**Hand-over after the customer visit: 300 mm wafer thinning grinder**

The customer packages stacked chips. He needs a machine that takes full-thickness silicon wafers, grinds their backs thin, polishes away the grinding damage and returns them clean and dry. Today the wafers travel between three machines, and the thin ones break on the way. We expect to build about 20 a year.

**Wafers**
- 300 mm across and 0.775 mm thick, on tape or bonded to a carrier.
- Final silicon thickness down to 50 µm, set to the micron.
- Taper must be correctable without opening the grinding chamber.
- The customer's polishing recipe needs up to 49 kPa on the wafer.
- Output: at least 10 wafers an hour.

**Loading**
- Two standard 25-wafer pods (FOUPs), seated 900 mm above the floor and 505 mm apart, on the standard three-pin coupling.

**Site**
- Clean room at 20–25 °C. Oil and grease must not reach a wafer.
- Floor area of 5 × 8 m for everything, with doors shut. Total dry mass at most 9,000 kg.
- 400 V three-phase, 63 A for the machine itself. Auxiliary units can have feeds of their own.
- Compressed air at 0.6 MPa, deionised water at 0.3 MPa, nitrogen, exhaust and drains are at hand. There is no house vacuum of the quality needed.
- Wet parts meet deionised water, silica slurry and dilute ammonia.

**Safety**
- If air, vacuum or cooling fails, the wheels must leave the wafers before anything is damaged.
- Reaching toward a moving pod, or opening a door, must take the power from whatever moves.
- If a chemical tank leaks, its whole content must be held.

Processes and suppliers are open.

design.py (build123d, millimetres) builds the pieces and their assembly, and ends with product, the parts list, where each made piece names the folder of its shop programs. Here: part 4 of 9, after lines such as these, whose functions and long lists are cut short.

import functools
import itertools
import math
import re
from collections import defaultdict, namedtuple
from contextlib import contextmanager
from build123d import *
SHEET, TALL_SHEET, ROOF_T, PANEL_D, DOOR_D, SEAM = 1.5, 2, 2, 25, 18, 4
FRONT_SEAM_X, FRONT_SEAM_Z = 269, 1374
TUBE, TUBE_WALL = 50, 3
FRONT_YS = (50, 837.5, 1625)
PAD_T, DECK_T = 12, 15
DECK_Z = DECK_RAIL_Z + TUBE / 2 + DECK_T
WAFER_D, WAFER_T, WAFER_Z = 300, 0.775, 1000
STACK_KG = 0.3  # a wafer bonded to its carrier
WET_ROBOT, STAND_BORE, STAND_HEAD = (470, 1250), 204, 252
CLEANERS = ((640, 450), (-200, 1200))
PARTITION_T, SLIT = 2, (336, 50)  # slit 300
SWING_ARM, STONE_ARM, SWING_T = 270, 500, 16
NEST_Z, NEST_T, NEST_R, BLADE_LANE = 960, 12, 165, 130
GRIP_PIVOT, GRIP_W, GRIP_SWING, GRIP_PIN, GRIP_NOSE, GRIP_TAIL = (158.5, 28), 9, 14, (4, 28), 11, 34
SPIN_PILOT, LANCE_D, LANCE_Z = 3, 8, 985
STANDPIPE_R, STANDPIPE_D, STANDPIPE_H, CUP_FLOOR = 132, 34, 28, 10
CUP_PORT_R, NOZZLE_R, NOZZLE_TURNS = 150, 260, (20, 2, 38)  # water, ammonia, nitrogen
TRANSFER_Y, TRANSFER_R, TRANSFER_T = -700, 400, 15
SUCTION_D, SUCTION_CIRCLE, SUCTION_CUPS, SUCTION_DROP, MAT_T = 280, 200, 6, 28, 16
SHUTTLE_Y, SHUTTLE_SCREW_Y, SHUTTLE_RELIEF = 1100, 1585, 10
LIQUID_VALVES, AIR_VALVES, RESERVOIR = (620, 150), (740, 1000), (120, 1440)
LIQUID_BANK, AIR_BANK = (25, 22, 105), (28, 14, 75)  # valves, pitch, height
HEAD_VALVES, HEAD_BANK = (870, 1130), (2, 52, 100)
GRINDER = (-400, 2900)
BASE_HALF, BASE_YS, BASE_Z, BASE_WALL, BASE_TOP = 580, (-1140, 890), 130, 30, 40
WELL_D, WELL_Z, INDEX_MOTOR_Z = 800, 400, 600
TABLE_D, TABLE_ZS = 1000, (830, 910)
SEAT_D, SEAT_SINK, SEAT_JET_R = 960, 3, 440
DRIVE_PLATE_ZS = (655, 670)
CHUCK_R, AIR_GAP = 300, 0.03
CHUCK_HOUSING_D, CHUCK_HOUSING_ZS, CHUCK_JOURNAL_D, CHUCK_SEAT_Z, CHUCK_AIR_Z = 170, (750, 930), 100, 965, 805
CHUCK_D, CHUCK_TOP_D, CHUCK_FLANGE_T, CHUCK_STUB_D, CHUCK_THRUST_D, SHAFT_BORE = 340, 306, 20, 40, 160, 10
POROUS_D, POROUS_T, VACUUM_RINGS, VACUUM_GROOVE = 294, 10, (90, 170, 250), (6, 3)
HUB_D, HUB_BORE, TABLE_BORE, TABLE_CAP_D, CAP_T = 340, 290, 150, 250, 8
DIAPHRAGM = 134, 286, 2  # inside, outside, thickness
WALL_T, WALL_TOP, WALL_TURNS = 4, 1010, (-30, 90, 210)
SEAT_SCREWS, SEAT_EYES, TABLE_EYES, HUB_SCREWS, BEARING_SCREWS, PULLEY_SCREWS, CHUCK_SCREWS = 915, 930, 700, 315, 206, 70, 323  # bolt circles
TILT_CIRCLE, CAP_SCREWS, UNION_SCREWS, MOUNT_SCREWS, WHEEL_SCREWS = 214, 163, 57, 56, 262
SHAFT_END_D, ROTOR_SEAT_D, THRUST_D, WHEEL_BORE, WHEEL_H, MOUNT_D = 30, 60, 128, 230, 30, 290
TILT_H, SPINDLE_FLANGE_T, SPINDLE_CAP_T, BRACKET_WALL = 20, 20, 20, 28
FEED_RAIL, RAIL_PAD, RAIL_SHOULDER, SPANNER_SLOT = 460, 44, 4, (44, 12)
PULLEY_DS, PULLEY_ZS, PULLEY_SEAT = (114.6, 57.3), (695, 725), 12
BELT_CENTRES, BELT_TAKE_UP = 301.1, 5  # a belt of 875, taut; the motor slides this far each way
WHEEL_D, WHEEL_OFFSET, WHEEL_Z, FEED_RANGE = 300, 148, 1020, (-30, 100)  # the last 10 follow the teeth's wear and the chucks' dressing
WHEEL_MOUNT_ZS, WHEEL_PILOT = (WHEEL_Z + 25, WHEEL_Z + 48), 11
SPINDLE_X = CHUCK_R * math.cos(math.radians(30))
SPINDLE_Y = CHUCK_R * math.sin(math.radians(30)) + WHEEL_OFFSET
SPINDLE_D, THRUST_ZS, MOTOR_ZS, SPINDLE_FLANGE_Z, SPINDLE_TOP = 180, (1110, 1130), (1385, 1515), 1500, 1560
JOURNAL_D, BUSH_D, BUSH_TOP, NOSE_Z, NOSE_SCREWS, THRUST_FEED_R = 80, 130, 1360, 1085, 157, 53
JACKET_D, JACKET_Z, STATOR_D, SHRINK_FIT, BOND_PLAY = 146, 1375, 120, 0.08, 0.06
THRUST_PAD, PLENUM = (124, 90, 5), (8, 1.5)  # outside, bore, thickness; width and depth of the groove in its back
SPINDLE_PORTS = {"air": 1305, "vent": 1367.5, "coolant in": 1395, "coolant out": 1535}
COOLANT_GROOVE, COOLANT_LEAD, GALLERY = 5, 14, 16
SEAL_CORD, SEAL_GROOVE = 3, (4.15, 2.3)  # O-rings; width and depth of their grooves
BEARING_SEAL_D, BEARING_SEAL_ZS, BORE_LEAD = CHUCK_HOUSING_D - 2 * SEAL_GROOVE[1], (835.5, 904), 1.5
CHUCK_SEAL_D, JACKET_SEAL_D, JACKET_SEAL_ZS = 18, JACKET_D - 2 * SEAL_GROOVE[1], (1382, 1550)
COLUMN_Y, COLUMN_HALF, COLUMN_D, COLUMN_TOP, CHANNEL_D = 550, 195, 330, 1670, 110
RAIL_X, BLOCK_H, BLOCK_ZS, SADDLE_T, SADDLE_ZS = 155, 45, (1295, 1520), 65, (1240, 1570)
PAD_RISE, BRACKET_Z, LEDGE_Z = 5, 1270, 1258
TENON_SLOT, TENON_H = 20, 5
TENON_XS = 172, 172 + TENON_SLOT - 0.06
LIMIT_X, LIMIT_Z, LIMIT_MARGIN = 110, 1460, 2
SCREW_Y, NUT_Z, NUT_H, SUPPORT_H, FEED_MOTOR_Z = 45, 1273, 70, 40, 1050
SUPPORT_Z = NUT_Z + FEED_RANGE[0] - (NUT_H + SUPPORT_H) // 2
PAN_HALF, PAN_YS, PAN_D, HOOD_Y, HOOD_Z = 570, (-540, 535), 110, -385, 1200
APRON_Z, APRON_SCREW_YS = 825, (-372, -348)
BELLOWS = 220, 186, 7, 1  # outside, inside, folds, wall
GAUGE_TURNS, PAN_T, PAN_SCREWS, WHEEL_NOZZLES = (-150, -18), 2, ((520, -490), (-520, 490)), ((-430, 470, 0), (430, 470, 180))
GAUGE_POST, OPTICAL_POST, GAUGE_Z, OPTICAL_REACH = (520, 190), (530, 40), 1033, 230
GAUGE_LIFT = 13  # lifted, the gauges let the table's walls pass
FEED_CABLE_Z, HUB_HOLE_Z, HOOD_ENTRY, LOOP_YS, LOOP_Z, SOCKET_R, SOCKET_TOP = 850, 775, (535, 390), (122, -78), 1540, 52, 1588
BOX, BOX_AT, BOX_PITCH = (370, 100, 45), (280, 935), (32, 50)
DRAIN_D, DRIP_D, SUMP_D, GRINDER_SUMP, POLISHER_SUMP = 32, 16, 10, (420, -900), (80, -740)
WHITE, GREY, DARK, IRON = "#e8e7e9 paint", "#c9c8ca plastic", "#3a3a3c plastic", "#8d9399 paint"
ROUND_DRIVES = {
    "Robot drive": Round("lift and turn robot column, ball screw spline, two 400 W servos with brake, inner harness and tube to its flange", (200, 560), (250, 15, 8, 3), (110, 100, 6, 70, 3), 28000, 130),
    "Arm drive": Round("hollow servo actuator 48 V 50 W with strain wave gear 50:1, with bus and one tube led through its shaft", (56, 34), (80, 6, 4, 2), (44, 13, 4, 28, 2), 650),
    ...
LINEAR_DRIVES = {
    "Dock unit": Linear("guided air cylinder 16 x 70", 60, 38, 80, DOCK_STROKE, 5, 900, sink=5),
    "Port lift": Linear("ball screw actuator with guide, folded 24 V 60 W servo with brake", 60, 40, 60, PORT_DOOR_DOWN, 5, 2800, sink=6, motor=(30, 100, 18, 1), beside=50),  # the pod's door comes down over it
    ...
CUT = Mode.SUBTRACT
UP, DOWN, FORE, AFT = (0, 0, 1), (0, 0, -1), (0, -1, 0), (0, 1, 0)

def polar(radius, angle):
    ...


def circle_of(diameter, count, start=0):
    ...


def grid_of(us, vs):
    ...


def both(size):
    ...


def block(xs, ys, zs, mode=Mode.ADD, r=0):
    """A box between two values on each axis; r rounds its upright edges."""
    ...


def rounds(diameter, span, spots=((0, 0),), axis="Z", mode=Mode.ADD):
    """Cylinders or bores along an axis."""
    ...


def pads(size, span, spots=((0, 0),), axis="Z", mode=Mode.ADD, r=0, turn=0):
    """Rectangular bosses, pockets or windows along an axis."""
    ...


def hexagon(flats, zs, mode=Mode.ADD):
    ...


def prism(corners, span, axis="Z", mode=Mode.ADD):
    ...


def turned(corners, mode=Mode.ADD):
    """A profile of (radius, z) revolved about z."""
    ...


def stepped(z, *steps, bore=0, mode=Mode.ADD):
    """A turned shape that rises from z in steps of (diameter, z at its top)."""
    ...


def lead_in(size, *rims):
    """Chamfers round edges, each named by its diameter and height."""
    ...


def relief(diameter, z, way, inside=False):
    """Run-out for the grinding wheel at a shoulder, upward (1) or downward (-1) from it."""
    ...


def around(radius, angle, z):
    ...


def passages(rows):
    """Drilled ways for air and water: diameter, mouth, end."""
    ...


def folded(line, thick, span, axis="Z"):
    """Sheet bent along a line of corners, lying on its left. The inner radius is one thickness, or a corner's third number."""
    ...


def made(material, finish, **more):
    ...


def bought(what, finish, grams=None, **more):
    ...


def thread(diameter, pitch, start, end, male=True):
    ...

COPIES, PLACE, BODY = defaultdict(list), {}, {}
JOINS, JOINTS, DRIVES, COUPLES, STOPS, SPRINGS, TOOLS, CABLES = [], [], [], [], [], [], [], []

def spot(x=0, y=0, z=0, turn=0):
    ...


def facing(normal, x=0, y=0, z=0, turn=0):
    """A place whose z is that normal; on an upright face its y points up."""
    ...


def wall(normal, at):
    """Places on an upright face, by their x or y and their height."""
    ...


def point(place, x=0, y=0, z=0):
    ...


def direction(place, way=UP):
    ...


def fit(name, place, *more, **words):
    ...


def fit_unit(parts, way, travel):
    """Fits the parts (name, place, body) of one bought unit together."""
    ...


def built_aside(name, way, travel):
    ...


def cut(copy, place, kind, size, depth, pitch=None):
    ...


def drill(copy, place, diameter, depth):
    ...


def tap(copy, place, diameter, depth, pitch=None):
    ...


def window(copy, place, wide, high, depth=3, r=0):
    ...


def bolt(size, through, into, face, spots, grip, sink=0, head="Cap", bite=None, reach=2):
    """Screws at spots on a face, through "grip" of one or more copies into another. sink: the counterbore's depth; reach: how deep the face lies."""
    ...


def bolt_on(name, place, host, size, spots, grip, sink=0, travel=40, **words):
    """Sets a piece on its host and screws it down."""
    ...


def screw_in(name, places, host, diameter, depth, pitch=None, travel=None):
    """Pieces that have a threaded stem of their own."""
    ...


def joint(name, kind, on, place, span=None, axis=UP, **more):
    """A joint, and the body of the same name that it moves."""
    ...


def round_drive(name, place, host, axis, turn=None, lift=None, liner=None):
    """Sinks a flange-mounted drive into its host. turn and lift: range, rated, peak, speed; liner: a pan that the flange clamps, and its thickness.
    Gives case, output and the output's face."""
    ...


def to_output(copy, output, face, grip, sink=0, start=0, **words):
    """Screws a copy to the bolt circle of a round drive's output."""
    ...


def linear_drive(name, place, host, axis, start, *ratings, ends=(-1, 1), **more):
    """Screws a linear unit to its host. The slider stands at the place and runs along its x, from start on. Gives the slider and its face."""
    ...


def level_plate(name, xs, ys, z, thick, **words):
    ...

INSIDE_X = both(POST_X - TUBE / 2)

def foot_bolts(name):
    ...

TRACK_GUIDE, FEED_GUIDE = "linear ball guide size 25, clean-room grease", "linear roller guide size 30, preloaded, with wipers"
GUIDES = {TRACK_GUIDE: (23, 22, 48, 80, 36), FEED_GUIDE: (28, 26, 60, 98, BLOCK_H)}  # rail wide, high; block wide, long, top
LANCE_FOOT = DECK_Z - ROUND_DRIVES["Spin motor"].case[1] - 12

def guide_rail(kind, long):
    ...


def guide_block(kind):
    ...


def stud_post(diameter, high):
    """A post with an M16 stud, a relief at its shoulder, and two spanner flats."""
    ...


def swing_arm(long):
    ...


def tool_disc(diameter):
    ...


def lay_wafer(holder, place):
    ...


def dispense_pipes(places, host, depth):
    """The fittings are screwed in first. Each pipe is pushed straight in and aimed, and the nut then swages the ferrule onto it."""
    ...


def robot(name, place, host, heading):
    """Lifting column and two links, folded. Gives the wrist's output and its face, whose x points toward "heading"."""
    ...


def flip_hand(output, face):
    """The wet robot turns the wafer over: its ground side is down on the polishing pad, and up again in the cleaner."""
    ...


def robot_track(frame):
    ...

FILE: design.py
def swing_tool(name, arm, reach, tool, place, host, span, liner=None):
    """An arm that lifts and swings, with a spinning tool at its end."""
    _, output, face = round_drive("Swing drive", place, host, name + " arm", (span, 12, 30, 90), ([-18, 20], 200, 400, 50), liner)
    with built_aside(name, UP, 80):
        lever = fit(arm, face, output)
        _, spindle, nose = round_drive("Tool motor", face * facing(DOWN, reach), lever, name, (None, 1.2, 3, 1800))
        screw_in(tool, [nose], spindle, 8, 14)
    to_output(lever, output, face, SWING_T, sink=6)


def spin_chuck(name, spindle, nose):
    """The chuck sits on the shaft's end by a pilot, and holds the wafer by two centrifugal grips."""
    seat = nose * Pos(0, 0, -SPIN_PILOT)
    with built_aside(name + " chuck", UP, 60):
        chuck = fit("Spin chuck", seat, spindle)
        for number, turn in enumerate(both(90), 1):
            axis, pivot = f"{name} grip {number}", seat * Rot(0, 0, turn) * facing(FORE, GRIP_PIVOT[0], 0, GRIP_PIVOT[1])
            grip = fit("Edge grip", pivot, way=(1, 0, 0), travel=20, body=axis)
            fit("Grip pin", pivot * Pos(0, 0, -GRIP_PIN[1] / 2), chuck, "press", travel=70)
            joint(axis, "hinge", BODY[chuck], pivot, [0, GRIP_SWING], holds_by="load")
            STOPS.extend({"joint": axis, "at": end, "between": [grip, chuck]} for end in (0, GRIP_SWING))
    to_output(chuck, spindle, nose, NEST_T - SPIN_PILOT, reach=45)
    return chuck


def cleaner(number, deck):
    name, home = f"cleaner {number}", spot(*CLEANERS[number - 1], DECK_Z, 180 * (number - 1))
    motor, spindle, nose = round_drive("Spin motor", home, deck, name + " spin", (None, 2.4, 7, 12000))
    drill(spindle, nose, LANCE_D + 2, LANCE_Z - LANCE_FOOT)
    cut(motor, home * facing(DOWN, z=-ROUND_DRIVES["Spin motor"].case[1]), "seat", LANCE_D, 8, 0.75)
    fit("Rinse lance", home * Pos(0, 0, LANCE_FOOT - DECK_Z), motor, way=DOWN, travel=LANCE_Z - LANCE_FOOT)
    _, rod, face = round_drive("Cup cylinder", home * Pos(CUP_PORT_R, 0), deck, name + " cup", lift=([0, 60], 400, 480, 100))
    cup = fit("Splash cup", face * Pos(-CUP_PORT_R, 0), rod, travel=120)
    bolt(8, cup, rod, face * Pos(0, 0, 10), [(0, 0)], 10, head="Washer", reach=110)
    for x, y in ((-CUP_PORT_R, 0), (0, STANDPIPE_R)):
        drill(deck, home * Pos(x, y), 32, DECK_T)
    chuck = spin_chuck(name, spindle, nose)
    swing_tool(name + " brush", "Swing arm", SWING_ARM, "Brush", home * spot(*polar(SWING_ARM, -45), 0, -165), deck, [-60, 0])
    dispense_pipes([home * spot(*polar(NOZZLE_R, turn), 0, turn + 180) for turn in NOZZLE_TURNS], deck, DECK_T)
    TOOLS.append({"on": chuck, "at": point(home, z=WAFER_Z - DECK_Z), "payload_kg": STACK_KG})


def shutter(number, partition, face, along):
    window(partition, face(along, WAFER_Z), *SLIT)
    slider, top = linear_drive("Shutter unit", face(along, WAFER_Z - 80, 90), partition, f"shutter {number}", -65, 55, 65, 200)
    leaf = fit("Shutter", top * Rot(0, 0, -90), slider, travel=20)
    bolt(4, leaf, slider, top * Pos(0, 0, SHEET), grid_of((0,), both(12)), SHEET, head="Button")


@made("stainless steel 304", "stainless steel")
def make_shutter():
    with BuildPart() as part:
        folded([(-18, 0), (116, 0), (116, -18)], SHEET, both(SLIT[0] / 2 + 12), "X")
    return part.part


def front_bays(frame, partitions):
    first, middle, last = FRONT_YS
    decks = []
    for name, xs, ys in (("Front deck", (FRONT_SEAM_X + 30, INSIDE_X[1] - 5), (first - 20, middle - 1)), ("Wet deck", both(INSIDE_X[1] - 5), (middle + 1, last + 25))):
        decks.append(level_plate(name, xs, ys, DECK_Z - DECK_T, DECK_T, way=AFT, travel=last + 40 - ys[0]))
        frame.bolt(6, decks[-1], spot(z=DECK_Z), grid_of((xs[0] + 60, xs[1] - 60), (ys[0] + 12, ys[1] - 12)), DECK_T, sink=7)
    across, along = wall(AFT, middle - TUBE / 2), wall((1, 0, 0), FRONT_SEAM_X - TUBE / 2)
    for number, slit in enumerate(((partitions[1], along, CLEANERS[0][1]), (partitions[0], across, CLEANERS[1][0]), (partitions[0], across, transfer_station(-135)[0])), 1):
        shutter(number, *slit)
    robot_track(frame)
    for number, deck in enumerate(decks, 1):
        cleaner(number, deck)
    flip_hand(*robot("wet robot", spot(*WET_ROBOT, DECK_Z), decks[1], 90))
    banks = ("Liquid valve bank", decks[0], LIQUID_VALVES, LIQUID_BANK), ("Air valve bank", decks[1], AIR_VALVES, AIR_BANK), ("Head regulator", decks[1], HEAD_VALVES, HEAD_BANK)
    for name, deck, (x, y), (count, pitch, _) in banks:
        bolt_on(name, facing(DOWN, x, y, DECK_Z - DECK_T), deck, 6, grid_of(both(count * pitch / 2 + 17), (0,)), 20, travel=60, reach=100)
    bolt_on("Junction box", facing(DOWN, *BOX_AT, DECK_Z - DECK_T), decks[1], 6, grid_of(both(BOX[0] / 2 + 10), (0,)), 6, travel=60, head="Button", bite=6, reach=50)
    bolt_on("Air reservoir", facing(DOWN, *RESERVOIR, DECK_Z - DECK_T), decks[1], 6, foot_bolts("Air reservoir"), 6, travel=60, bite=10, reach=60)
    shuttle(decks[1])


def transfer_station(angle):
    """A place on the circle that the transfer pads sweep."""
    x, y = polar(TRANSFER_R, angle)
    return GRINDER[0] + x, GRINDER[1] + TRANSFER_Y + y


def shuttle(deck):
    """The moving buffer; it is screwed to the wet deck alone, and its far end stands free over the grinder's base."""
    place = spot(transfer_station(-135)[0], SHUTTLE_Y, DECK_Z, 90)
    slider, face = linear_drive("Shuttle unit", place, deck, "shuttle", 0, 90, 270, 600, ends=(-1,))
    unit = LINEAR_DRIVES["Shuttle unit"]
    bolt(unit.screw, "Shuttle unit case-1", deck, place * Pos(SHUTTLE_SCREW_Y - SHUTTLE_Y, 0, unit.high / 2), grid_of((0,), both(28)), unit.high / 2, sink=7)
    (post,) = screw_in("Shuttle post", [face], slider, 16, 18)
    nest = bolt_on("Centring nest", place * Pos(0, 0, NEST_Z - DECK_Z), post, 8, [(0, 0)], NEST_T, head="Washer")
    lay_wafer(nest, place * Pos(0, 0, WAFER_Z - DECK_Z))


# ======== Grinder

UNION = "rotary union for water and vacuum, with ceramic face seals and thread-locked rotor"
BALL_SCREW = "ground ball screw 25 x 5 with housed nut and fixed bearing block"
SPINDLE_MOTOR = "frameless high-frequency motor 400 V 5.5 kW 3000 rpm with thermistor"
GAUGE = "two-point contact thickness gauge 24 V with lift cylinder"
GRINDER_HOME = spot(*GRINDER)
MOUNT_IN = 75
SHOULDER_X = -RAIL_X - GUIDES[FEED_GUIDE][0] / 2

JET_D = 1
# Tapped ports: diameter, depth, pitch. The screw-in fitting is drawn as the end of its hose
PIPE_PORT, PROBE_PORT, WASHER_PORT = (9.73, 8, 0.907), (5, 8, 0.8), (7, 12, 1)  # Rc 1/8, M5, M7
SEAT_WAYS = [(6, (x, y, DECK_Z), (x, y, TABLE_ZS[0] - 6)) for x, y in circle_of(2 * SEAT_JET_R, 12, 15)]
SEAT_JETS = [(JET_D, (x, y, TABLE_ZS[0]), (x, y, z)) for _, _, (x, y, z) in SEAT_WAYS]
CHUCK_JET_ZS, CHUCK_JET_TURNS = (TABLE_ZS[0] + 15, TABLE_ZS[1] - 15), range(60, 360, 90)
CHUCK_WAYS = [*[(4, around(68, turn, CHUCK_HOUSING_ZS[1]), around(68, turn, CHUCK_HOUSING_ZS[0])) for turn in CHUCK_JET_TURNS],
              *[(d, around(a, turn, z), around(b, turn, z)) for d, a, b in ((3, 84, 54), (JET_D, 54, 49)) for z in CHUCK_JET_ZS for turn in CHUCK_JET_TURNS],
              (3, around(CHUCK_HOUSING_D / 2, CHUCK_JET_TURNS[0], CHUCK_AIR_Z), around(68.5, CHUCK_JET_TURNS[0], CHUCK_AIR_Z))]
BUSH_VENTS = [(3, around(43.5, turn, BUSH_TOP), around(43.5, turn, THRUST_ZS[1] + 3)) for turn in (45, 225)]
BUSH_WAYS = [*[(4, around(THRUST_FEED_R, turn, THRUST_ZS[1] + THRUST_PAD[2]), around(THRUST_FEED_R, turn, 1177)) for turn in range(0, 360, 90)],
             *[(d, around(a, turn, z), around(b, turn, z)) for d, a, b in ((3, 62, 44), (JET_D, 44, 39)) for z in (1175, 1315) for turn in range(0, 360, 90)]]
HOUSING_WAYS = [*[(8, (0, -SPINDLE_D / 2, z), (0, -52, z)) for z in SPINDLE_PORTS.values()], (4, (0, -NOSE_SCREWS / 2, THRUST_ZS[1]), (0, -NOSE_SCREWS / 2, SPINDLE_PORTS["air"]))]
NOSE_WAYS = [(4, (0, -NOSE_SCREWS / 2, THRUST_ZS[1] + 1), (0, -NOSE_SCREWS / 2, NOSE_Z + 4.5)),
             (3, *[(0, -THRUST_FEED_R - u, THRUST_ZS[0] - THRUST_PAD[2] + v) for u, v in (polar(-5, -30), polar(29, -30))]),
             (4, (0, SPINDLE_D / 2, sum(THRUST_ZS) / 2), (0, 64, sum(THRUST_ZS) / 2))]
WHEEL_WAYS = [(4, around(15, turn, WHEEL_MOUNT_ZS[0] - 5), around(4, turn, WHEEL_MOUNT_ZS[0] - 5)) for turn in range(60, 360, 120)]
PROBE_WAYS = [(4, (25, 0, -12), (5, 0, -12))]
WASHER_WAYS = [(6, (-150, 14, 6), (125, 14, 6)), *[(1.5, (x, 14, NEST_T), (x, 14, 7)) for x in range(-120, 121, 40)]]
WASHER_DRAIN = 60, -14


def hollow_bed(half, ys):
    """A cast bed, open below, with four foot bosses."""
    block(both(half), ys, (BASE_Z, DECK_Z), r=30)
    block(both(half - BASE_WALL), (ys[0] + BASE_WALL, ys[1] - BASE_WALL), (BASE_Z, DECK_Z - BASE_TOP), CUT, r=20)
    pads((120, 120), (BASE_Z, BASE_Z + 45), mount_spots(half, ys), r=20)


def sump(xs, ys, posts):
    """A hollow in a bed's deck catches what drips from wet wafers; the stations' posts stand in it on bosses."""
    block(xs, ys, (DECK_Z - SUMP_D, DECK_Z), CUT, r=40)
    rounds(70, (DECK_Z - SUMP_D, DECK_Z), posts)


def mount_spots(half, ys):
    return grid_of(both(half - MOUNT_IN), (ys[0] + MOUNT_IN, ys[1] - MOUNT_IN))


@made("cast iron GJL-300", IRON)
def make_grinder_base():
    inner = BASE_HALF - BASE_WALL / 2
    nest_x, nest_y, _ = Vector(transfer_station(-45)) - Vector(GRINDER)
    with BuildPart() as part:
        hollow_bed(BASE_HALF, BASE_YS)
        sump((nest_x - 180, nest_x + 180), (BASE_YS[0] + 20, nest_y + 180), [(nest_x, nest_y)])
        block((-nest_x - 55, 55 - nest_x), (BASE_YS[0] - 20, BASE_YS[0] + 250), (DECK_Z - SHUTTLE_RELIEF, DECK_Z), CUT, r=15)  # clears the shuttle
        pads((2 * inner, 24), (BASE_Z, DECK_Z - 1), [(0, -560), (0, COLUMN_Y + 15)])
        pads((24, BASE_YS[1] - COLUMN_Y - 30), (BASE_Z, DECK_Z - 1), grid_of(both(SPINDLE_X), ((BASE_YS[1] + COLUMN_Y) / 2,)))
        rounds(WELL_D + 2 * BASE_WALL, (WELL_Z - BASE_WALL, DECK_Z - 1))
        rounds(WELL_D, (WELL_Z, DECK_Z), mode=CUT)
        stepped(WELL_Z, (360, INDEX_MOTOR_Z))
        rounds(260, (BASE_Z, INDEX_MOTOR_Z), mode=CUT)
        rounds(140, (BASE_Z, WELL_Z), circle_of(2 * CHUCK_R, 6), mode=CUT)
        for side in both(1):
            rounds(220, sorted((side * CHUCK_R, side * SEAT_D / 2)), [(0, 540)], "X", CUT)
            pads((300, 260), sorted((side * (BASE_HALF - BASE_WALL), side * BASE_HALF)), [(y, 400) for y in (-850, -270, 270)], "X", CUT, r=50)
        pads((260, 160), BASE_YS, [(0, 270)], "Y", CUT, r=50)
        rounds(60, both(BASE_HALF), [(BASE_YS[0] + 150, 640), (BASE_YS[1] - 150, 640)], "X", CUT)
    return part.part


@bought("damped levelling mount M24, 2000 kg", "#3f5f86 paint", 5200, material="cast iron", threads=thread(24, 3, 0, -40))
def make_levelling_mount():
    with BuildPart() as part:
        turned([(0, -40), (12, -40), (12, 75), (45, 75), (70, 95, 6), (70, BASE_Z), (0, BASE_Z)])
        hexagon(36, (0, 20))
    return part.part


@made("stainless steel 420", "stainless steel")
def make_table_seat():
    """The bed closes its ring groove, which feeds the jets under the table."""
    low, top = DECK_Z - SEAT_SINK, TABLE_ZS[0] - AIR_GAP
    with BuildPart() as part:
        stepped(low, (SEAT_D - 0.2, top), bore=WELL_D)
        stepped(low, (2 * SEAT_JET_R + 10, DECK_Z), bore=2 * SEAT_JET_R - 10, mode=CUT)
        lead_in(1, (SEAT_D - 0.2, low), (SEAT_D - 0.2, top), (WELL_D, top))
        passages(SEAT_WAYS + SEAT_JETS)
    return part.part


@made("stainless steel 420", "stainless steel")
def make_index_table():
    low, top = TABLE_ZS
    pilot = WELL_D / 2 - 0.2
    with BuildPart() as part:
        turned([(TABLE_BORE / 2, low), (pilot - 10, low), (pilot - 10, low - 30), (pilot - 1, low - 30), (pilot, low - 28), (pilot, low), (TABLE_D / 2 - 12, low), (TABLE_D / 2 - 12, low - 30), (TABLE_D / 2, low - 30), (TABLE_D / 2, top, 6), (TABLE_BORE / 2, top)])
        rounds(CHUCK_HOUSING_D, (low, top), circle_of(2 * CHUCK_R, 3, -90), mode=CUT)
        lead_in(BORE_LEAD, (CHUCK_HOUSING_D, top))
    return part.part


@made("stainless steel 304", "stainless steel")
def make_table_hub():
    with BuildPart() as part:
        stepped(DRIVE_PLATE_ZS[1], (HUB_D, TABLE_ZS[0]), bore=HUB_BORE)
        lead_in(1, *grid_of((HUB_BORE, HUB_D), (DRIVE_PLATE_ZS[1], TABLE_ZS[0])))
    return part.part


@made("aluminium 6061-T6", "aluminium")
def make_drive_plate():
    """A diaphragm between motor and hub carries the torque. It gives in height and tilt, so that the table floats on its seat alone."""
    (low, top), (inside, outside, thick) = DRIVE_PLATE_ZS, DIAPHRAGM
    with BuildPart() as part:
        stepped(low, (750, top))
        for face, floor in ((low, (low + top - thick) / 2), (top, (low + top + thick) / 2)):
            turned([(inside / 2, face), (inside / 2, floor, 2), (outside / 2, floor, 2), (outside / 2, face)], CUT)
    return part.part


@made("stainless steel 304", "stainless steel")
def make_table_cap():
    """It lifts out between the chucks, and uncovers the screws of the drive plate."""
    with BuildPart() as part:
        stepped(-6, (TABLE_BORE - 0.2, 0), (TABLE_CAP_D, CAP_T))
        lead_in(1, (TABLE_BORE - 0.2, -6), (TABLE_CAP_D, CAP_T))
    return part.part


@made("stainless steel 304", "stainless steel")
def make_table_wall():
    """Three are welded to the cap and part the chucks. At each station two of them close the apron's opening."""
    top, cap, root = TABLE_ZS[1], TABLE_CAP_D / 2 + 0.5, 0.3 * WALL_T
    with BuildPart() as part:
        prism([(root, top + CAP_T), (cap, top + CAP_T), (cap, top + 0.5), (TABLE_D / 2, top + 0.5), (TABLE_D / 2, WALL_TOP), (root, WALL_TOP)], both(WALL_T / 2), "Y")
    return part.part


@made("bronze CuSn12", "nickel")
def make_chuck_bearing():
    """Air enters below the table. Two ring grooves, closed by the table's bore between two O-rings, share it out to journal and thrust faces."""
    low, top = CHUCK_HOUSING_ZS
    with BuildPart() as part:
        stepped(low, (CHUCK_HOUSING_D - 0.06, TABLE_ZS[1]), (240, top), bore=CHUCK_JOURNAL_D)
        for z in CHUCK_JET_ZS:
            stepped(z - 4, (CHUCK_HOUSING_D, z + 4), bore=CHUCK_HOUSING_D - 6, mode=CUT)
        for z in BEARING_SEAL_ZS:
            stepped(z - SEAL_GROOVE[0] / 2, (CHUCK_HOUSING_D, z + SEAL_GROOVE[0] / 2), bore=BEARING_SEAL_D, mode=CUT)
        lead_in(1.5, (CHUCK_HOUSING_D, low), (CHUCK_JOURNAL_D, low), (CHUCK_JOURNAL_D, top), (240, top))
        passages(CHUCK_WAYS)
    return part.part


@made("stainless steel 420", "stainless steel")
def make_chuck_spindle():
    low, top = CHUCK_HOUSING_ZS
    with BuildPart() as part:
        stepped(DRIVE_PLATE_ZS[0] + 25, (CHUCK_STUB_D - 0.05, low - AIR_GAP), (CHUCK_JOURNAL_D - 2 * AIR_GAP, top + AIR_GAP), (CHUCK_D, CHUCK_SEAT_Z), bore=SHAFT_BORE)
        lead_in(1.5, (CHUCK_STUB_D, DRIVE_PLATE_ZS[0] + 25), (CHUCK_JOURNAL_D, low), (CHUCK_D, top))
        relief(CHUCK_STUB_D, low - AIR_GAP, -1)
        relief(CHUCK_JOURNAL_D, top + AIR_GAP, -1)
        near, far, floor = CHUCK_SEAL_D / 2, CHUCK_SEAL_D / 2 + SEAL_GROOVE[0], CHUCK_SEAT_Z - SEAL_GROOVE[1]
        turned([(near, floor, 0.6), (far, floor, 0.6), (far, CHUCK_SEAT_Z), (near, CHUCK_SEAT_Z)], CUT)
    return part.part


def o_ring(inside):
    with BuildPart() as part:
        Torus((inside + SEAL_CORD) / 2, SEAL_CORD / 2)
    return part.part


@bought("O-ring 18 x 3, FKM", "black rubber", 1, material="rubber FKM")
def make_chuck_seal():
    return o_ring(CHUCK_SEAL_D)


@bought("O-ring 165 x 3, FKM", "black rubber", 7, material="rubber FKM")
def make_bearing_seal():
    return o_ring(BEARING_SEAL_D)


@made("stainless steel 420", "stainless steel")
def make_thrust_plate():
    with BuildPart() as part:
        stepped(PULLEY_ZS[1], (CHUCK_THRUST_D, CHUCK_HOUSING_ZS[0] - AIR_GAP), bore=CHUCK_STUB_D)
        lead_in(1, (CHUCK_THRUST_D, PULLEY_ZS[1]), *grid_of((CHUCK_STUB_D, CHUCK_THRUST_D), CHUCK_HOUSING_ZS[:1]))
    return part.part


@bought("timing pulley 5M, 72 teeth, 25 wide", "aluminium", 700, material="aluminium 6061-T6")
def make_chuck_pulley():
    with BuildPart() as part:
        stepped(PULLEY_ZS[0], (PULLEY_DS[0], PULLEY_ZS[1]), bore=CHUCK_STUB_D)
    return part.part


@bought("timing pulley 5M, 36 teeth, 25 wide, flanged, keyed bore 24", "aluminium", 200, material="aluminium 6061-T6")
def make_motor_pulley():
    with BuildPart() as part:
        stepped(0, (PULLEY_DS[1] + 8, 2), (PULLEY_DS[1], 28), (PULLEY_DS[1] + 8, 30))
        rounds(24.04, (0, PULLEY_SEAT), mode=CUT)
        block((0, 15.3), both(4.02), (0, PULLEY_SEAT), CUT)  # keyway DIN 6885, 8 wide
    return part.part


@bought("timing belt 875-5M-25", "black rubber", 85, material="rubber")
def make_chuck_belt():
    lean = math.degrees(math.acos((PULLEY_DS[0] - PULLEY_DS[1]) / 2 / BELT_CENTRES))
    zs = (PULLEY_ZS[0] + 2.5, PULLEY_ZS[1] - 2.5)
    with BuildPart() as part:
        for grow, mode in ((3, Mode.ADD), (0, CUT)):
            (a, b), (c, d) = (polar(diameter / 2 + grow, lean) for diameter in PULLEY_DS)
            with BuildSketch(Plane.XY.offset(zs[0])):
                with BuildLine():
                    ThreePointArc((a, b), (-PULLEY_DS[0] / 2 - grow, 0), (a, -b))
                    Line((a, -b), (BELT_CENTRES + c, -d))
                    ThreePointArc((BELT_CENTRES + c, -d), (BELT_CENTRES + PULLEY_DS[1] / 2 + grow, 0), (BELT_CENTRES + c, d))
                    Line((BELT_CENTRES + c, d), (a, b))
                make_face()
            extrude(amount=zs[1] - zs[0], dir=UP, mode=mode)
    return part.part


@made("ceramic Al2O3", "#f1ece0 plastic")
def make_chuck_body():
    top = WAFER_Z - CHUCK_SEAT_Z
    floor, (wide, deep) = top - POROUS_T, VACUUM_GROOVE
    with BuildPart() as part:
        stepped(0, (CHUCK_D, CHUCK_FLANGE_T), (CHUCK_TOP_D, top), bore=SHAFT_BORE)  # wafer chuck 300
        rounds(POROUS_D, (floor, top), mode=CUT)
        for diameter in VACUUM_RINGS:
            stepped(floor - deep, (diameter + wide, floor), bore=diameter - wide, mode=CUT)
        for turn in (0, 90):
            pads((VACUUM_RINGS[-1], wide), (floor - deep, floor), mode=CUT, turn=turn)
    return part.part


@made("ceramic Al2O3", "#8a7f72 plastic")
def make_porous_plate():
    with BuildPart() as part:
        rounds(POROUS_D - 0.2, (-POROUS_T, 0))
    return part.part


@bought(UNION, "stainless steel", 550, material="stainless steel 316")
def make_union_body():
    with BuildPart() as part:
        stepped(0, (70, 6), (44, 55), bore=8)
        rounds(16.06, (0, 30), mode=CUT)
    return part.part


@bought(UNION, "stainless steel", 80, material="stainless steel 316", threads=thread(16, 1.5, -25, -40))
def make_union_rotor():
    with BuildPart() as part:
        stepped(-40, (16, -25), (24, -2), (16, 30), bore=8)
        pads((5, 24), (-22, -2), grid_of(both(12), (0,)), mode=CUT)  # spanner flats, 19 across
    return part.part


@made("cast iron GJL-300", IRON)
def make_column():
    """A hollow upright with a channel for the ball screw, raised pads for rails and bearing, a shoulder for the master rail, and a tenon that squares it on the bed."""
    back, long = CHANNEL_D + PAD_RISE, FEED_RAIL + 10
    with BuildPart() as part:
        block(both(COLUMN_HALF + 40), (PAD_RISE, COLUMN_D), (DECK_Z, DECK_Z + 40), r=10)
        prism([(PAD_RISE, DECK_Z), (COLUMN_D, DECK_Z), (COLUMN_D, 1200, 200), (220, COLUMN_TOP, 15), (PAD_RISE, COLUMN_TOP)], both(COLUMN_HALF), "X")
        for xs, front in (((-170, -100), 32), ((100, 170), 32), ((-100, 100), CHANNEL_D + 28)):
            prism([(front, DECK_Z), (COLUMN_D - 25, DECK_Z), (COLUMN_D - 25, 1197, 175), (200, COLUMN_TOP - 25, 10), (front, COLUMN_TOP - 25, 10)], xs, "X", CUT)
        block(both(75), (-20, back), (DECK_Z + 28, COLUMN_TOP), CUT, r=10)
        block(both(75), (-10, back), (FEED_MOTOR_Z - 25, FEED_MOTOR_Z - PAD_RISE))
        rounds(108, (FEED_MOTOR_Z - PAD_RISE, FEED_MOTOR_Z), [(0, SCREW_Y)])
        pads((RAIL_PAD, long), (0, PAD_RISE), grid_of(both(RAIL_X), (COLUMN_TOP - long / 2,)), "Y")
        block((-RAIL_X - RAIL_PAD / 2, SHOULDER_X), (-RAIL_SHOULDER, 0), (COLUMN_TOP - long, COLUMN_TOP))
        pads((RAIL_PAD, long), (CHANNEL_D, back), [(0, COLUMN_TOP - long / 2)], "Y")
        pads((120, 50), (CHANNEL_D, back), [(0, SUPPORT_Z)], "Y", r=5)
        rounds(28, (0, PAD_RISE), [(LIMIT_X, LIMIT_Z)], "Y")
        block(TENON_XS, (PAD_RISE, COLUMN_D), (DECK_Z - TENON_H, DECK_Z))
        rounds(90, both(COLUMN_HALF), [(215, 960), (190, 1300)], "X", CUT)  # core and sling holes
        rounds(60, (CHANNEL_D, COLUMN_D), [(0, FEED_CABLE_Z)], "Y", CUT)
    return part.part


@bought("inductive limit switch M12 24 V 0.3 W", "stainless steel", 30, threads=thread(12, 1, 0, -15))
def make_limit_switch():
    with BuildPart() as part:
        stepped(-15, (12, BLOCK_H - 2))
        hexagon(17, (0, 4))
    return part.part


@bought(FEED_GUIDE, "steel", 2100, material="bearing steel 100Cr6")
def make_feed_rail():
    return guide_rail(FEED_GUIDE, FEED_RAIL)


@bought(FEED_GUIDE, "steel", 900, material="bearing steel 100Cr6")
def make_feed_block():
    return guide_block(FEED_GUIDE)


@bought(BALL_SCREW, "steel", 1150, material="bearing steel 100Cr6")
def make_feed_screw():
    with BuildPart() as part:
        stepped(FEED_MOTOR_Z + 55, (19, SUPPORT_Z - 32), (32, SUPPORT_Z - SUPPORT_H / 2), (20, SUPPORT_Z + SUPPORT_H / 2), (25, NUT_Z + FEED_RANGE[1] + NUT_H / 2 + 12))
    return part.part


@bought(BALL_SCREW, "steel", 3600, material="bearing steel 100Cr6")
def make_feed_nut():
    with BuildPart() as part:
        block(both(40), (-SCREW_Y - BLOCK_H, 30), (NUT_Z - NUT_H / 2, NUT_Z + NUT_H / 2), r=4)
        rounds(25.06, (NUT_Z - NUT_H / 2, NUT_Z + NUT_H / 2), mode=CUT)
    return part.part


@bought(BALL_SCREW, "blackened steel", 2400, material="steel C45")
def make_screw_bearing():
    """Its two feet pass the third rail as the screw is lowered into its coupling."""
    (rail, high, *_), foot, zs = GUIDES[FEED_GUIDE], CHANNEL_D - SCREW_Y, (SUPPORT_Z - SUPPORT_H / 2, SUPPORT_Z + SUPPORT_H / 2)
    with BuildPart() as part:
        block(both(56), (-30, foot), zs)
        rounds(20.04, zs, mode=CUT)
        block(both(rail / 2 + 2), (foot - high - 2, foot), zs, CUT)
    return part.part


@bought("bellows coupling 19 x 19 with taper-lock hubs", "aluminium", 180)
def make_feed_coupling():
    with BuildPart() as part:
        stepped(-25, (44, -7), (38, 12), (44, 30), bore=18.96)
    return part.part


@made("cast iron GJL-300", IRON)
def make_saddle():
    """Pads for five runner blocks and the nut, two ledges for the bracket, and a cam that leaves the limit switch at either end of the feed."""
    front, back = -BLOCK_H - SADDLE_T, -BLOCK_H - PAD_RISE
    with BuildPart() as part:
        block(both(COLUMN_HALF), (front, back), SADDLE_ZS)
        pads((60, 90), (back, -BLOCK_H), grid_of(both(RAIL_X), BLOCK_ZS), "Y", r=8)
        pads((80, 60), (back, -BLOCK_H), [(0, NUT_Z)], "Y", r=8)
        pads((70, 90), (back, CHANNEL_D - BLOCK_H), [(0, BLOCK_ZS[1])], "Y", r=8)
        block((LIMIT_X - 8, LIMIT_X + 8), (back, -BLOCK_H), (LIMIT_Z - FEED_RANGE[1] + LIMIT_MARGIN, LIMIT_Z - FEED_RANGE[0]))
        for side in both(1):
            block((side * 110, side * COLUMN_HALF), (front - 12, front), (SADDLE_ZS[0], LEDGE_Z))
    return part.part


@made("cast iron GJL-300", IRON)
def make_spindle_bracket():
    """A sleeve on a broad neck and a back plate. The spindle hangs in it with room to tilt; air, vent and coolant pass through its two windows."""
    back, zs = COLUMN_Y - SPINDLE_Y - BLOCK_H - SADDLE_T, (BRACKET_Z, SPINDLE_FLANGE_Z - TILT_H)
    front = back - BRACKET_WALL
    with BuildPart() as part:
        rounds(270, zs)
        prism([(-110, 0), (110, 0), (110, front, 15), (COLUMN_HALF, front), (COLUMN_HALF, back), (-COLUMN_HALF, back), (-COLUMN_HALF, front), (-110, front, 15)], zs)
        block(both(COLUMN_HALF), (front, back), (LEDGE_Z, BRACKET_Z))
        rounds(SPINDLE_D + 2, zs, mode=CUT)
        rounds(60, (-135, -70), [(0, (SPINDLE_PORTS["vent"] + SPINDLE_PORTS["coolant in"]) / 2)], "Y", CUT)
        rounds(36, (-135, -70), [(0, SPINDLE_PORTS["air"])], "Y", CUT)
    return part.part


@bought("polyurethane bellows 220 x 186, free length 185, closed 30", "black rubber", 190, material="rubber PU")
def make_spindle_bellows():
    """It presses on hood and bracket over the whole feed, and keeps the mist from the guides."""
    outside, inside, folds, thick = BELLOWS
    long = BRACKET_Z - HOOD_Z
    zigzag = [(outside / 2 - 3 * thick if k % 2 else inside / 2, 3 * thick + (long - 6 * thick) * k / (2 * folds)) for k in range(2 * folds + 1)]
    with BuildPart() as part:
        turned([(r + 3 * thick, z) for r, z in zigzag] + zigzag[::-1])
        for z in (0, long - 3 * thick):
            stepped(z, (outside, z + 3 * thick), bore=inside)
    return part.part


@bought("ring piezo actuator 25 x 20, 150 V, with strain gauge", "stainless steel", 60)
def make_tilt_actuator():
    with BuildPart() as part:
        stepped(0, (25, TILT_H), bore=11)
    return part.part


@made("stainless steel 304", "stainless steel")
def make_spindle_housing():
    low = THRUST_ZS[1] + AIR_GAP
    with BuildPart() as part:
        stepped(low, (SPINDLE_D, SPINDLE_FLANGE_Z), (240, SPINDLE_FLANGE_Z + SPINDLE_FLANGE_T), (SPINDLE_D, SPINDLE_TOP))
        stepped(low, (BUSH_D, BUSH_TOP), (110, JACKET_Z), (JACKET_D, SPINDLE_TOP), mode=CUT)
        lead_in(1, (BUSH_D, low), (SPINDLE_D, low), (JACKET_D, SPINDLE_TOP))
        relief(BUSH_D, BUSH_TOP, -1, inside=True)
        relief(JACKET_D, JACKET_Z, 1, inside=True)
        passages(HOUSING_WAYS)
    return part.part


@made("bronze CuSn12", "bronze")
def make_air_bush():
    """It slides into the housing and is bonded with epoxy, which seals its gallery and leaves the honed bore at size."""
    low, outer = THRUST_ZS[1] + AIR_GAP, BUSH_D - BOND_PLAY
    with BuildPart() as part:
        stepped(low, (outer, 1155), (BUSH_D - 6, 1335), (outer, BUSH_TOP), bore=JOURNAL_D)
        rounds(THRUST_PAD[0], (low, low + THRUST_PAD[2]), mode=CUT)
        lead_in(1.5, (BUSH_D, BUSH_TOP), (JOURNAL_D, low + THRUST_PAD[2]), (JOURNAL_D, BUSH_TOP))
        passages(BUSH_WAYS + BUSH_VENTS)
    return part.part


@made("graphite", "#3b3b3d plastic")
def make_thrust_pad():
    """Open-pored bearing graphite, lacquered on its rims. Air from the groove in its back seeps out over the whole face, which has no pockets."""
    (outside, bore, thick), (wide, deep) = THRUST_PAD, PLENUM
    with BuildPart() as part:
        stepped(0, (outside - BOND_PLAY, thick), bore=bore)
        stepped(0, (2 * THRUST_FEED_R + wide, deep), bore=2 * THRUST_FEED_R - wide, mode=CUT)
    return part.part


@made("stainless steel 420", "stainless steel")
def make_spindle_shaft():
    """Pilot for the wheel mount, thrust collar, journal and rotor seat. Grinding water runs down its bore."""
    low, journal = WHEEL_MOUNT_ZS[1] - WHEEL_PILOT + 1, JOURNAL_D - 2 * AIR_GAP
    with BuildPart() as part:
        stepped(low, (SHAFT_END_D - 0.02, WHEEL_MOUNT_ZS[1]), (journal, THRUST_ZS[0]), (THRUST_D, THRUST_ZS[1]), (journal, MOTOR_ZS[0]),
                (ROTOR_SEAT_D + 0.05, MOTOR_ZS[1] + 5), (SHAFT_END_D, SPINDLE_TOP - 5), bore=SHAFT_BORE)
        lead_in(1, (SHAFT_END_D, low), (journal, WHEEL_MOUNT_ZS[1]), (journal, MOTOR_ZS[0]), (ROTOR_SEAT_D, MOTOR_ZS[1] + 5), *grid_of((THRUST_D,), THRUST_ZS))
        for shoulder in ((journal, THRUST_ZS[0], -1), (journal, THRUST_ZS[1], 1), (ROTOR_SEAT_D, MOTOR_ZS[0], 1), (SHAFT_END_D, WHEEL_MOUNT_ZS[1], -1), (SHAFT_END_D, MOTOR_ZS[1] + 5, 1)):
            relief(*shoulder)
    return part.part


@made("stainless steel 316", "stainless steel")
def make_spindle_nose():
    """It holds the lower thrust pad, whose spent air purges the gap at the wheel."""
    face, top = THRUST_ZS[0] - AIR_GAP, THRUST_ZS[1] + AIR_GAP
    with BuildPart() as part:
        stepped(NOSE_Z, (SPINDLE_D, top))
        stepped(NOSE_Z, (JOURNAL_D + 0.5, face - THRUST_PAD[2]), (THRUST_PAD[0], face - 1), (THRUST_D + 4, top), mode=CUT)
        lead_in(1, (SPINDLE_D, NOSE_Z), (SPINDLE_D, top), (THRUST_D + 4, top), (JOURNAL_D + 0.5, face - THRUST_PAD[2]))
        passages(NOSE_WAYS)
    return part.part

def jacket_sleeve():
    with BuildPart() as part:
        stepped(JACKET_Z, (JACKET_D + SHRINK_FIT, SPINDLE_TOP), bore=STATOR_D)
        for z in (SPINDLE_PORTS["coolant in"], SPINDLE_PORTS["coolant out"]):
            stepped(z - GALLERY / 2, (JACKET_D + 1, z + GALLERY / 2), bore=JACKET_D - 2 * COOLANT_GROOVE - 1, mode=CUT)
        for z in JACKET_SEAL_ZS:
            stepped(z - SEAL_GROOVE[0] / 2, (JACKET_D + 1, z + SEAL_GROOVE[0] / 2), bore=JACKET_SEAL_D, mode=CUT)
        lead_in(1.5, (JACKET_D, JACKET_Z), (STATOR_D, SPINDLE_TOP))
    return part.part


@made("stainless steel 304", "stainless steel")
def make_cooling_jacket():
    """Coolant winds up from the lower gallery to the upper one; the housing closes the groove."""
    low, top = SPINDLE_PORTS["coolant in"], SPINDLE_PORTS["coolant out"]
    with BuildPart() as one_turn:
        with BuildLine() as way:
            Helix(COOLANT_LEAD, COOLANT_LEAD, JACKET_D / 2)
        with BuildSketch(Plane.XZ):
            with Locations((JACKET_D / 2 - COOLANT_GROOVE, 0)):
                Rectangle(COOLANT_GROOVE + 1, COOLANT_GROOVE, align=(Align.MIN, Align.CENTER))
        sweep(path=way.line, is_frenet=True)
    sleeve = jacket_sleeve()
    with BuildPart() as part:
        add(sleeve)
        for z in range(low, top, COOLANT_LEAD):
            add(Pos(0, 0, z) * one_turn.part, mode=CUT)
    return part.part


@bought("O-ring 140 x 3, FKM", "black rubber", 6, material="rubber FKM")
def make_jacket_seal():
    return o_ring(JACKET_SEAL_D)


@bought(SPINDLE_MOTOR, "copper", 6200, material="electrical steel M270-35A")
def make_spindle_stator():
    with BuildPart() as part:
        stepped(MOTOR_ZS[0], (STATOR_D + 0.06, MOTOR_ZS[1]), bore=81)
        for diameter, low in ((14, MOTOR_ZS[1]), (23, SPINDLE_TOP + 1)):  # its potted lead-out ends in an M23 socket
            rounds(diameter, (low, SOCKET_TOP), [(SOCKET_R, 0)])
    return part.part


@bought(SPINDLE_MOTOR, "steel", 2200, material="electrical steel M270-35A")
def make_spindle_rotor():
    with BuildPart() as part:
        stepped(MOTOR_ZS[0], (80, MOTOR_ZS[1]), bore=ROTOR_SEAT_D)
    return part.part


def cap_blank():
    with BuildPart() as part:
        stepped(-4, (STATOR_D - 0.1, 0), (SPINDLE_D, SPINDLE_CAP_T), bore=32)
        lead_in(1, (STATOR_D, -4), (SPINDLE_D, SPINDLE_CAP_T))
    return part.part


@made("aluminium 6061-T6", "aluminium")
def make_spindle_cap():
    """Its cross slot lets a spanner onto the union's flats."""
    with BuildPart() as part:
        add(cap_blank())
        rounds(25, (-4, SPINDLE_CAP_T), [(SOCKET_R, 0)], mode=CUT)  # the stator's socket passes it
        pads((SPINDLE_D + 2, SPANNER_SLOT[0]), (SPINDLE_CAP_T - SPANNER_SLOT[1], SPINDLE_CAP_T), mode=CUT)
    return part.part


@made("stainless steel 420", "stainless steel")
def make_wheel_mount():
    """Three jets in its boss sling the water onto the wheel's inner cone, which leads it to the teeth."""
    low, top = WHEEL_MOUNT_ZS
    with BuildPart() as part:
        stepped(low - 14, (30, low), (WHEEL_BORE - 0.06, low + 5), (MOUNT_D, top))
        turned([(0, low - 11), (SHAFT_BORE / 2, low - 8), (SHAFT_BORE / 2, top - WHEEL_PILOT), (SHAFT_END_D / 2, top - WHEEL_PILOT), (SHAFT_END_D / 2, top), (0, top)], CUT)
        lead_in(1, (30, low - 14), (WHEEL_BORE, low), (MOUNT_D, top), (SHAFT_END_D, top))
        passages(WHEEL_WAYS)
    return part.part


def cup_wheel():
    with BuildPart() as part:
        turned([(WHEEL_D / 2 - 4, 0), (WHEEL_D / 2, 0), (WHEEL_D / 2, WHEEL_H), (WHEEL_BORE / 2, WHEEL_H), (WHEEL_BORE / 2, 16), (138, 6), (WHEEL_D / 2 - 4, 6)])
        with BuildSketch():
            with PolarLocations(WHEEL_OFFSET, 36):
                Rectangle(10, 4)
        extrude(amount=5.5, mode=CUT)
    return part.part


@bought("diamond cup wheel 300 mm, 325 mesh", "aluminium", 1900, material="aluminium 6061-T6")
def make_rough_wheel():
    return cup_wheel()


@bought("diamond cup wheel 300 mm, 2000 mesh", "aluminium", 1900, material="aluminium 6061-T6")
def make_fine_wheel():
    return cup_wheel()


@made("stainless steel 303", "stainless steel", threads=thread(16, 2, 0, -14))
def make_gauge_post():
    return stud_post(40, GAUGE_Z - DECK_Z - PAN_T)


@bought(GAUGE, "stainless steel", 900)
def make_gauge_head():
    with BuildPart() as part:
        block((-20, 30), both(20), (0, 10))
        block((14, 70), both(24), (0, 55), r=5)
        block((50, 70), both(15.05), (4, 36), CUT)
    return part.part


@bought(GAUGE, "stainless steel", 60)
def make_gauge_fingers():
    """Each finger gives on a flexure of its own; they are drawn as one"""
    with BuildPart() as part:
        block((50.05, 76), both(15), (20, 28))
        for y, reach in ((-12, 117), (12, 160)):
            block((70, reach + 3), (y - 3, y + 3), (20, 26))
            rounds(4, (WAFER_Z + GAUGE_LIFT - GAUGE_Z, 22), [(reach, y)])
    return part.part


@made("aluminium 6061-T6", "aluminium")
def make_probe_arm():
    with BuildPart() as part:
        block((-20, OPTICAL_REACH + 24), both(22), (0, 20), r=12)
        rounds(30, (0, 20), [(OPTICAL_REACH, 0)], mode=CUT)
    return part.part


@made("stainless steel 316", "stainless steel", threads=thread(24, 1.5, 44, 50))
def make_probe_holder():
    """Water leaves its conical bore, and keeps the beam's way clear."""
    with BuildPart() as part:
        stepped(-20, (50, -6), (29.9, 42), (21.8, 44), (24, 50))
        turned([(0, -20), (2, -20), (2, -17.7), (6.5, -15), (6.5, -8), (7.5, -8), (7.5, 50), (0, 50)], CUT)
        lead_in(1, (24, 50), (50, -20))
        passages(PROBE_WAYS)
    return part.part


@made("stainless steel 316", "stainless steel")
def make_probe_flange():
    with BuildPart() as part:
        block((-54, 20), both(18), (0, 8), r=10)
    return part.part


@bought("infrared interferometer probe M16 with glass shield", "black plastic", 60, threads=thread(16, 1, 50, 40))
def make_optical_probe():
    with BuildPart() as part:
        stepped(-8, (14.8, 40), (16, 62), (8, 80))
    return part.part


def hood_half(ys):
    """Roof and sides from one end to the other."""
    out = PAN_HALF + 2
    folded([(out, 850), (out, HOOD_Z), (-out, HOOD_Z), (-out, 850)], 2, ys, "Y")
    rounds(SPINDLE_D + 4, (HOOD_Z - 2, HOOD_Z), grid_of(both(SPINDLE_X), (SPINDLE_Y,)), mode=CUT)


@made("stainless steel 304", "stainless steel")
def make_rear_hood():
    back = PAN_YS[1]
    with BuildPart() as part:
        hood_half((SPINDLE_Y, back - 6))
        folded([(back, DECK_Z + PAN_D + 1), (back, HOOD_Z), (back - 30, HOOD_Z)], 2, both(PAN_HALF - 4), "X")
    return part.part


@made("stainless steel 304", "stainless steel")
def make_front_hood():
    """Its roof lies on the apron, and is open over the loading chuck."""
    x, y = polar(620, WALL_TURNS[0])
    with BuildPart() as part:
        hood_half((HOOD_Y, SPINDLE_Y - 1))
        prism([(x, HOOD_Y), (x, y - 20, 10), (0, -20, 10), (-x, y - 20, 10), (-x, HOOD_Y)], (HOOD_Z - 2, HOOD_Z), mode=CUT)
    return part.part


@made("stainless steel 304", "stainless steel")
def make_hood_apron():
    """The hood's front wall. It stands over two of the table's walls, and reaches down into the pan beside the table."""
    x, turn = PAN_HALF - PAN_T, WALL_TURNS[0]
    y = x * math.tan(math.radians(turn))
    jamb = [tuple(Vector(TABLE_D / 2 + 2, v).rotate(Axis.Z, turn))[:2] for v in both(20)]
    with BuildPart() as part:
        folded([(x, HOOD_Y), (x, y), (0, 0), (-x, y), (-x, HOOD_Y)], 2, (APRON_Z, HOOD_Z - 2))
        prism([*jamb, (0, 20), *[(-u, v) for u, v in jamb[::-1]]], (APRON_Z, WALL_TOP + 1), mode=CUT)
    return part.part


@made("aluminium 6061-T6", "aluminium")
def make_stone_arm():
    return swing_arm(STONE_ARM)


@bought("ceramic chuck-cleaning stone 90 mm on M8 stem", "#d8d2c4 plastic", 380, threads=thread(8, 1.25, 0, -12))
def make_cleaning_stone():
    return tool_disc(90)


@made("aluminium 6061-T6", "aluminium")
def make_transfer_arm():
    end = TRANSFER_R + 25
    with BuildPart() as part:
        prism([(-end, 25, 20), (-end, -25, 20), (-45, -45, 40), (-25, -end, 20), (25, -end, 20), (45, -45, 40), (end, -25, 20), (end, 25, 20), (0, 50, 300)], (0, TRANSFER_T))
        rounds(18, (0, TRANSFER_T), mode=CUT)
    return part.part


@made("aluminium 6061-T6", "aluminium")
def make_transfer_pad():
    """The mat closes its ring groove, which shares the vacuum out to the cups."""
    face = -SUCTION_DROP
    with BuildPart() as part:
        turned([(0, face), (SUCTION_D / 2, face), (SUCTION_D / 2, face + 8), (22, face + 8, 3), (22, 0), (0, 0)])
        stepped(face, (SUCTION_CIRCLE + 6, face + 2), bore=SUCTION_CIRCLE - 6, mode=CUT)
        rounds(4, (face, 0), [(SUCTION_CIRCLE / 2, 0)], mode=CUT)
    return part.part


@bought("silicone suction mat 280 mm with six flexible cups", "#30343a plastic", 160, material="silicone")
def make_suction_mat():
    cups = circle_of(SUCTION_CIRCLE, SUCTION_CUPS)
    with BuildPart() as part:
        rounds(SUCTION_D, (-3, 0))
        rounds(56, (-MAT_T, -3), cups)
        rounds(50, (-MAT_T, -5), cups, mode=CUT)
        rounds(4, (-5, 0), cups, mode=CUT)
    return part.part


@made("PP", "#e4e0d2 plastic")
def make_pad_washer():
    """A trough whose row of jets sprays the parked pad from below."""
    with BuildPart() as part:
        pads((300, 70), (0, 40), r=12)
        pads((284, 54), (NEST_T, 40), mode=CUT, r=9)
        passages(WASHER_WAYS)
        rounds(16, (0, NEST_T), [WASHER_DRAIN], mode=CUT)
    return part.part


def bed_on_mounts(name, home, half, ys):
    bed = fit(name, home)
    screw_in("Levelling mount", [home * facing(DOWN, x, y, BASE_Z) for x, y in mount_spots(half, ys)], bed, 24, 45, 3)
    return bed


def eye_bolt_holes(copy, face, spots, size=12):
    for x, y in spots:
        tap(copy, face * Pos(x, y), size, 2 * size)


def toward_wet_robot(x, y):
    return spot(x, y, 0, round(math.degrees(math.atan2(WET_ROBOT[1] - y, WET_ROBOT[0] - x))))


def on_post(name, place, bed):
    (post,) = screw_in("Station post", [place * Pos(0, 0, DECK_Z)], bed, 16, 20)
    return bolt_on(name, place * Pos(0, 0, NEST_Z), post, 8, [(0, 0)], NEST_T, travel=20, head="Washer")


def rotary_union(place, host, shaft):
    drill(host, place, 25, 20)
    tap(shaft, place * Pos(0, 0, -25), 16, 18, 1.5)
    body, _ = fit_unit([("Union body", place, BODY[host]), ("Union rotor", place, BODY[shaft])], direction(place), 45)
    bolt(5, body, host, place * Pos(0, 0, 6), circle_of(UNION_SCREWS, 2, 90), 6)


def chuck_spindle(number, home, table):
    """Air bearing, spindle and pulley of one chuck."""
    axis = f"chuck {number}"
    with built_aside(axis + " bearing", UP, 170):
        bearing = fit("Chuck bearing", home, table)
        for z in BEARING_SEAL_ZS[::-1]:
            fit("Bearing seal", home * Pos(0, 0, z), bearing, way=DOWN, travel=z - CHUCK_HOUSING_ZS[0] + 5)
    tap(bearing, home * Rot(0, 0, CHUCK_JET_TURNS[0]) * facing((1, 0, 0), CHUCK_HOUSING_D / 2, 0, CHUCK_AIR_Z), *PIPE_PORT)
    bolt(8, bearing, table, home * Pos(0, 0, CHUCK_HOUSING_ZS[1]), circle_of(BEARING_SCREWS, 3, 60), CHUCK_HOUSING_ZS[1] - TABLE_ZS[1], sink=9)
    spindle = fit("Chuck spindle", home, body=axis, travel=260)
    under = [fit(name, home, spindle, way=DOWN, travel=80) for name in ("Thrust plate", "Chuck pulley")]
    bolt(6, under[::-1], spindle, home * facing(DOWN, z=PULLEY_ZS[0]), circle_of(PULLEY_SCREWS, 3), CHUCK_HOUSING_ZS[0] - AIR_GAP - PULLEY_ZS[0], sink=25)
    fit("Chuck seal", home * Pos(0, 0, CHUCK_SEAT_Z - SEAL_GROOVE[1] + SEAL_CORD / 2), spindle)
    body = bolt_on("Chuck body", home * Pos(0, 0, CHUCK_SEAT_Z), spindle, 6, circle_of(CHUCK_SCREWS, 3), CHUCK_FLANGE_T)
    porous = fit("Porous plate", home * Pos(0, 0, WAFER_Z), body, "glue")
    joint(axis, "hinge", "index", home * Pos(0, 0, TABLE_ZS[0]))
    TOOLS.append({"on": porous, "at": point(home, z=WAFER_Z), "payload_kg": STACK_KG})
    return spindle, under[1], porous
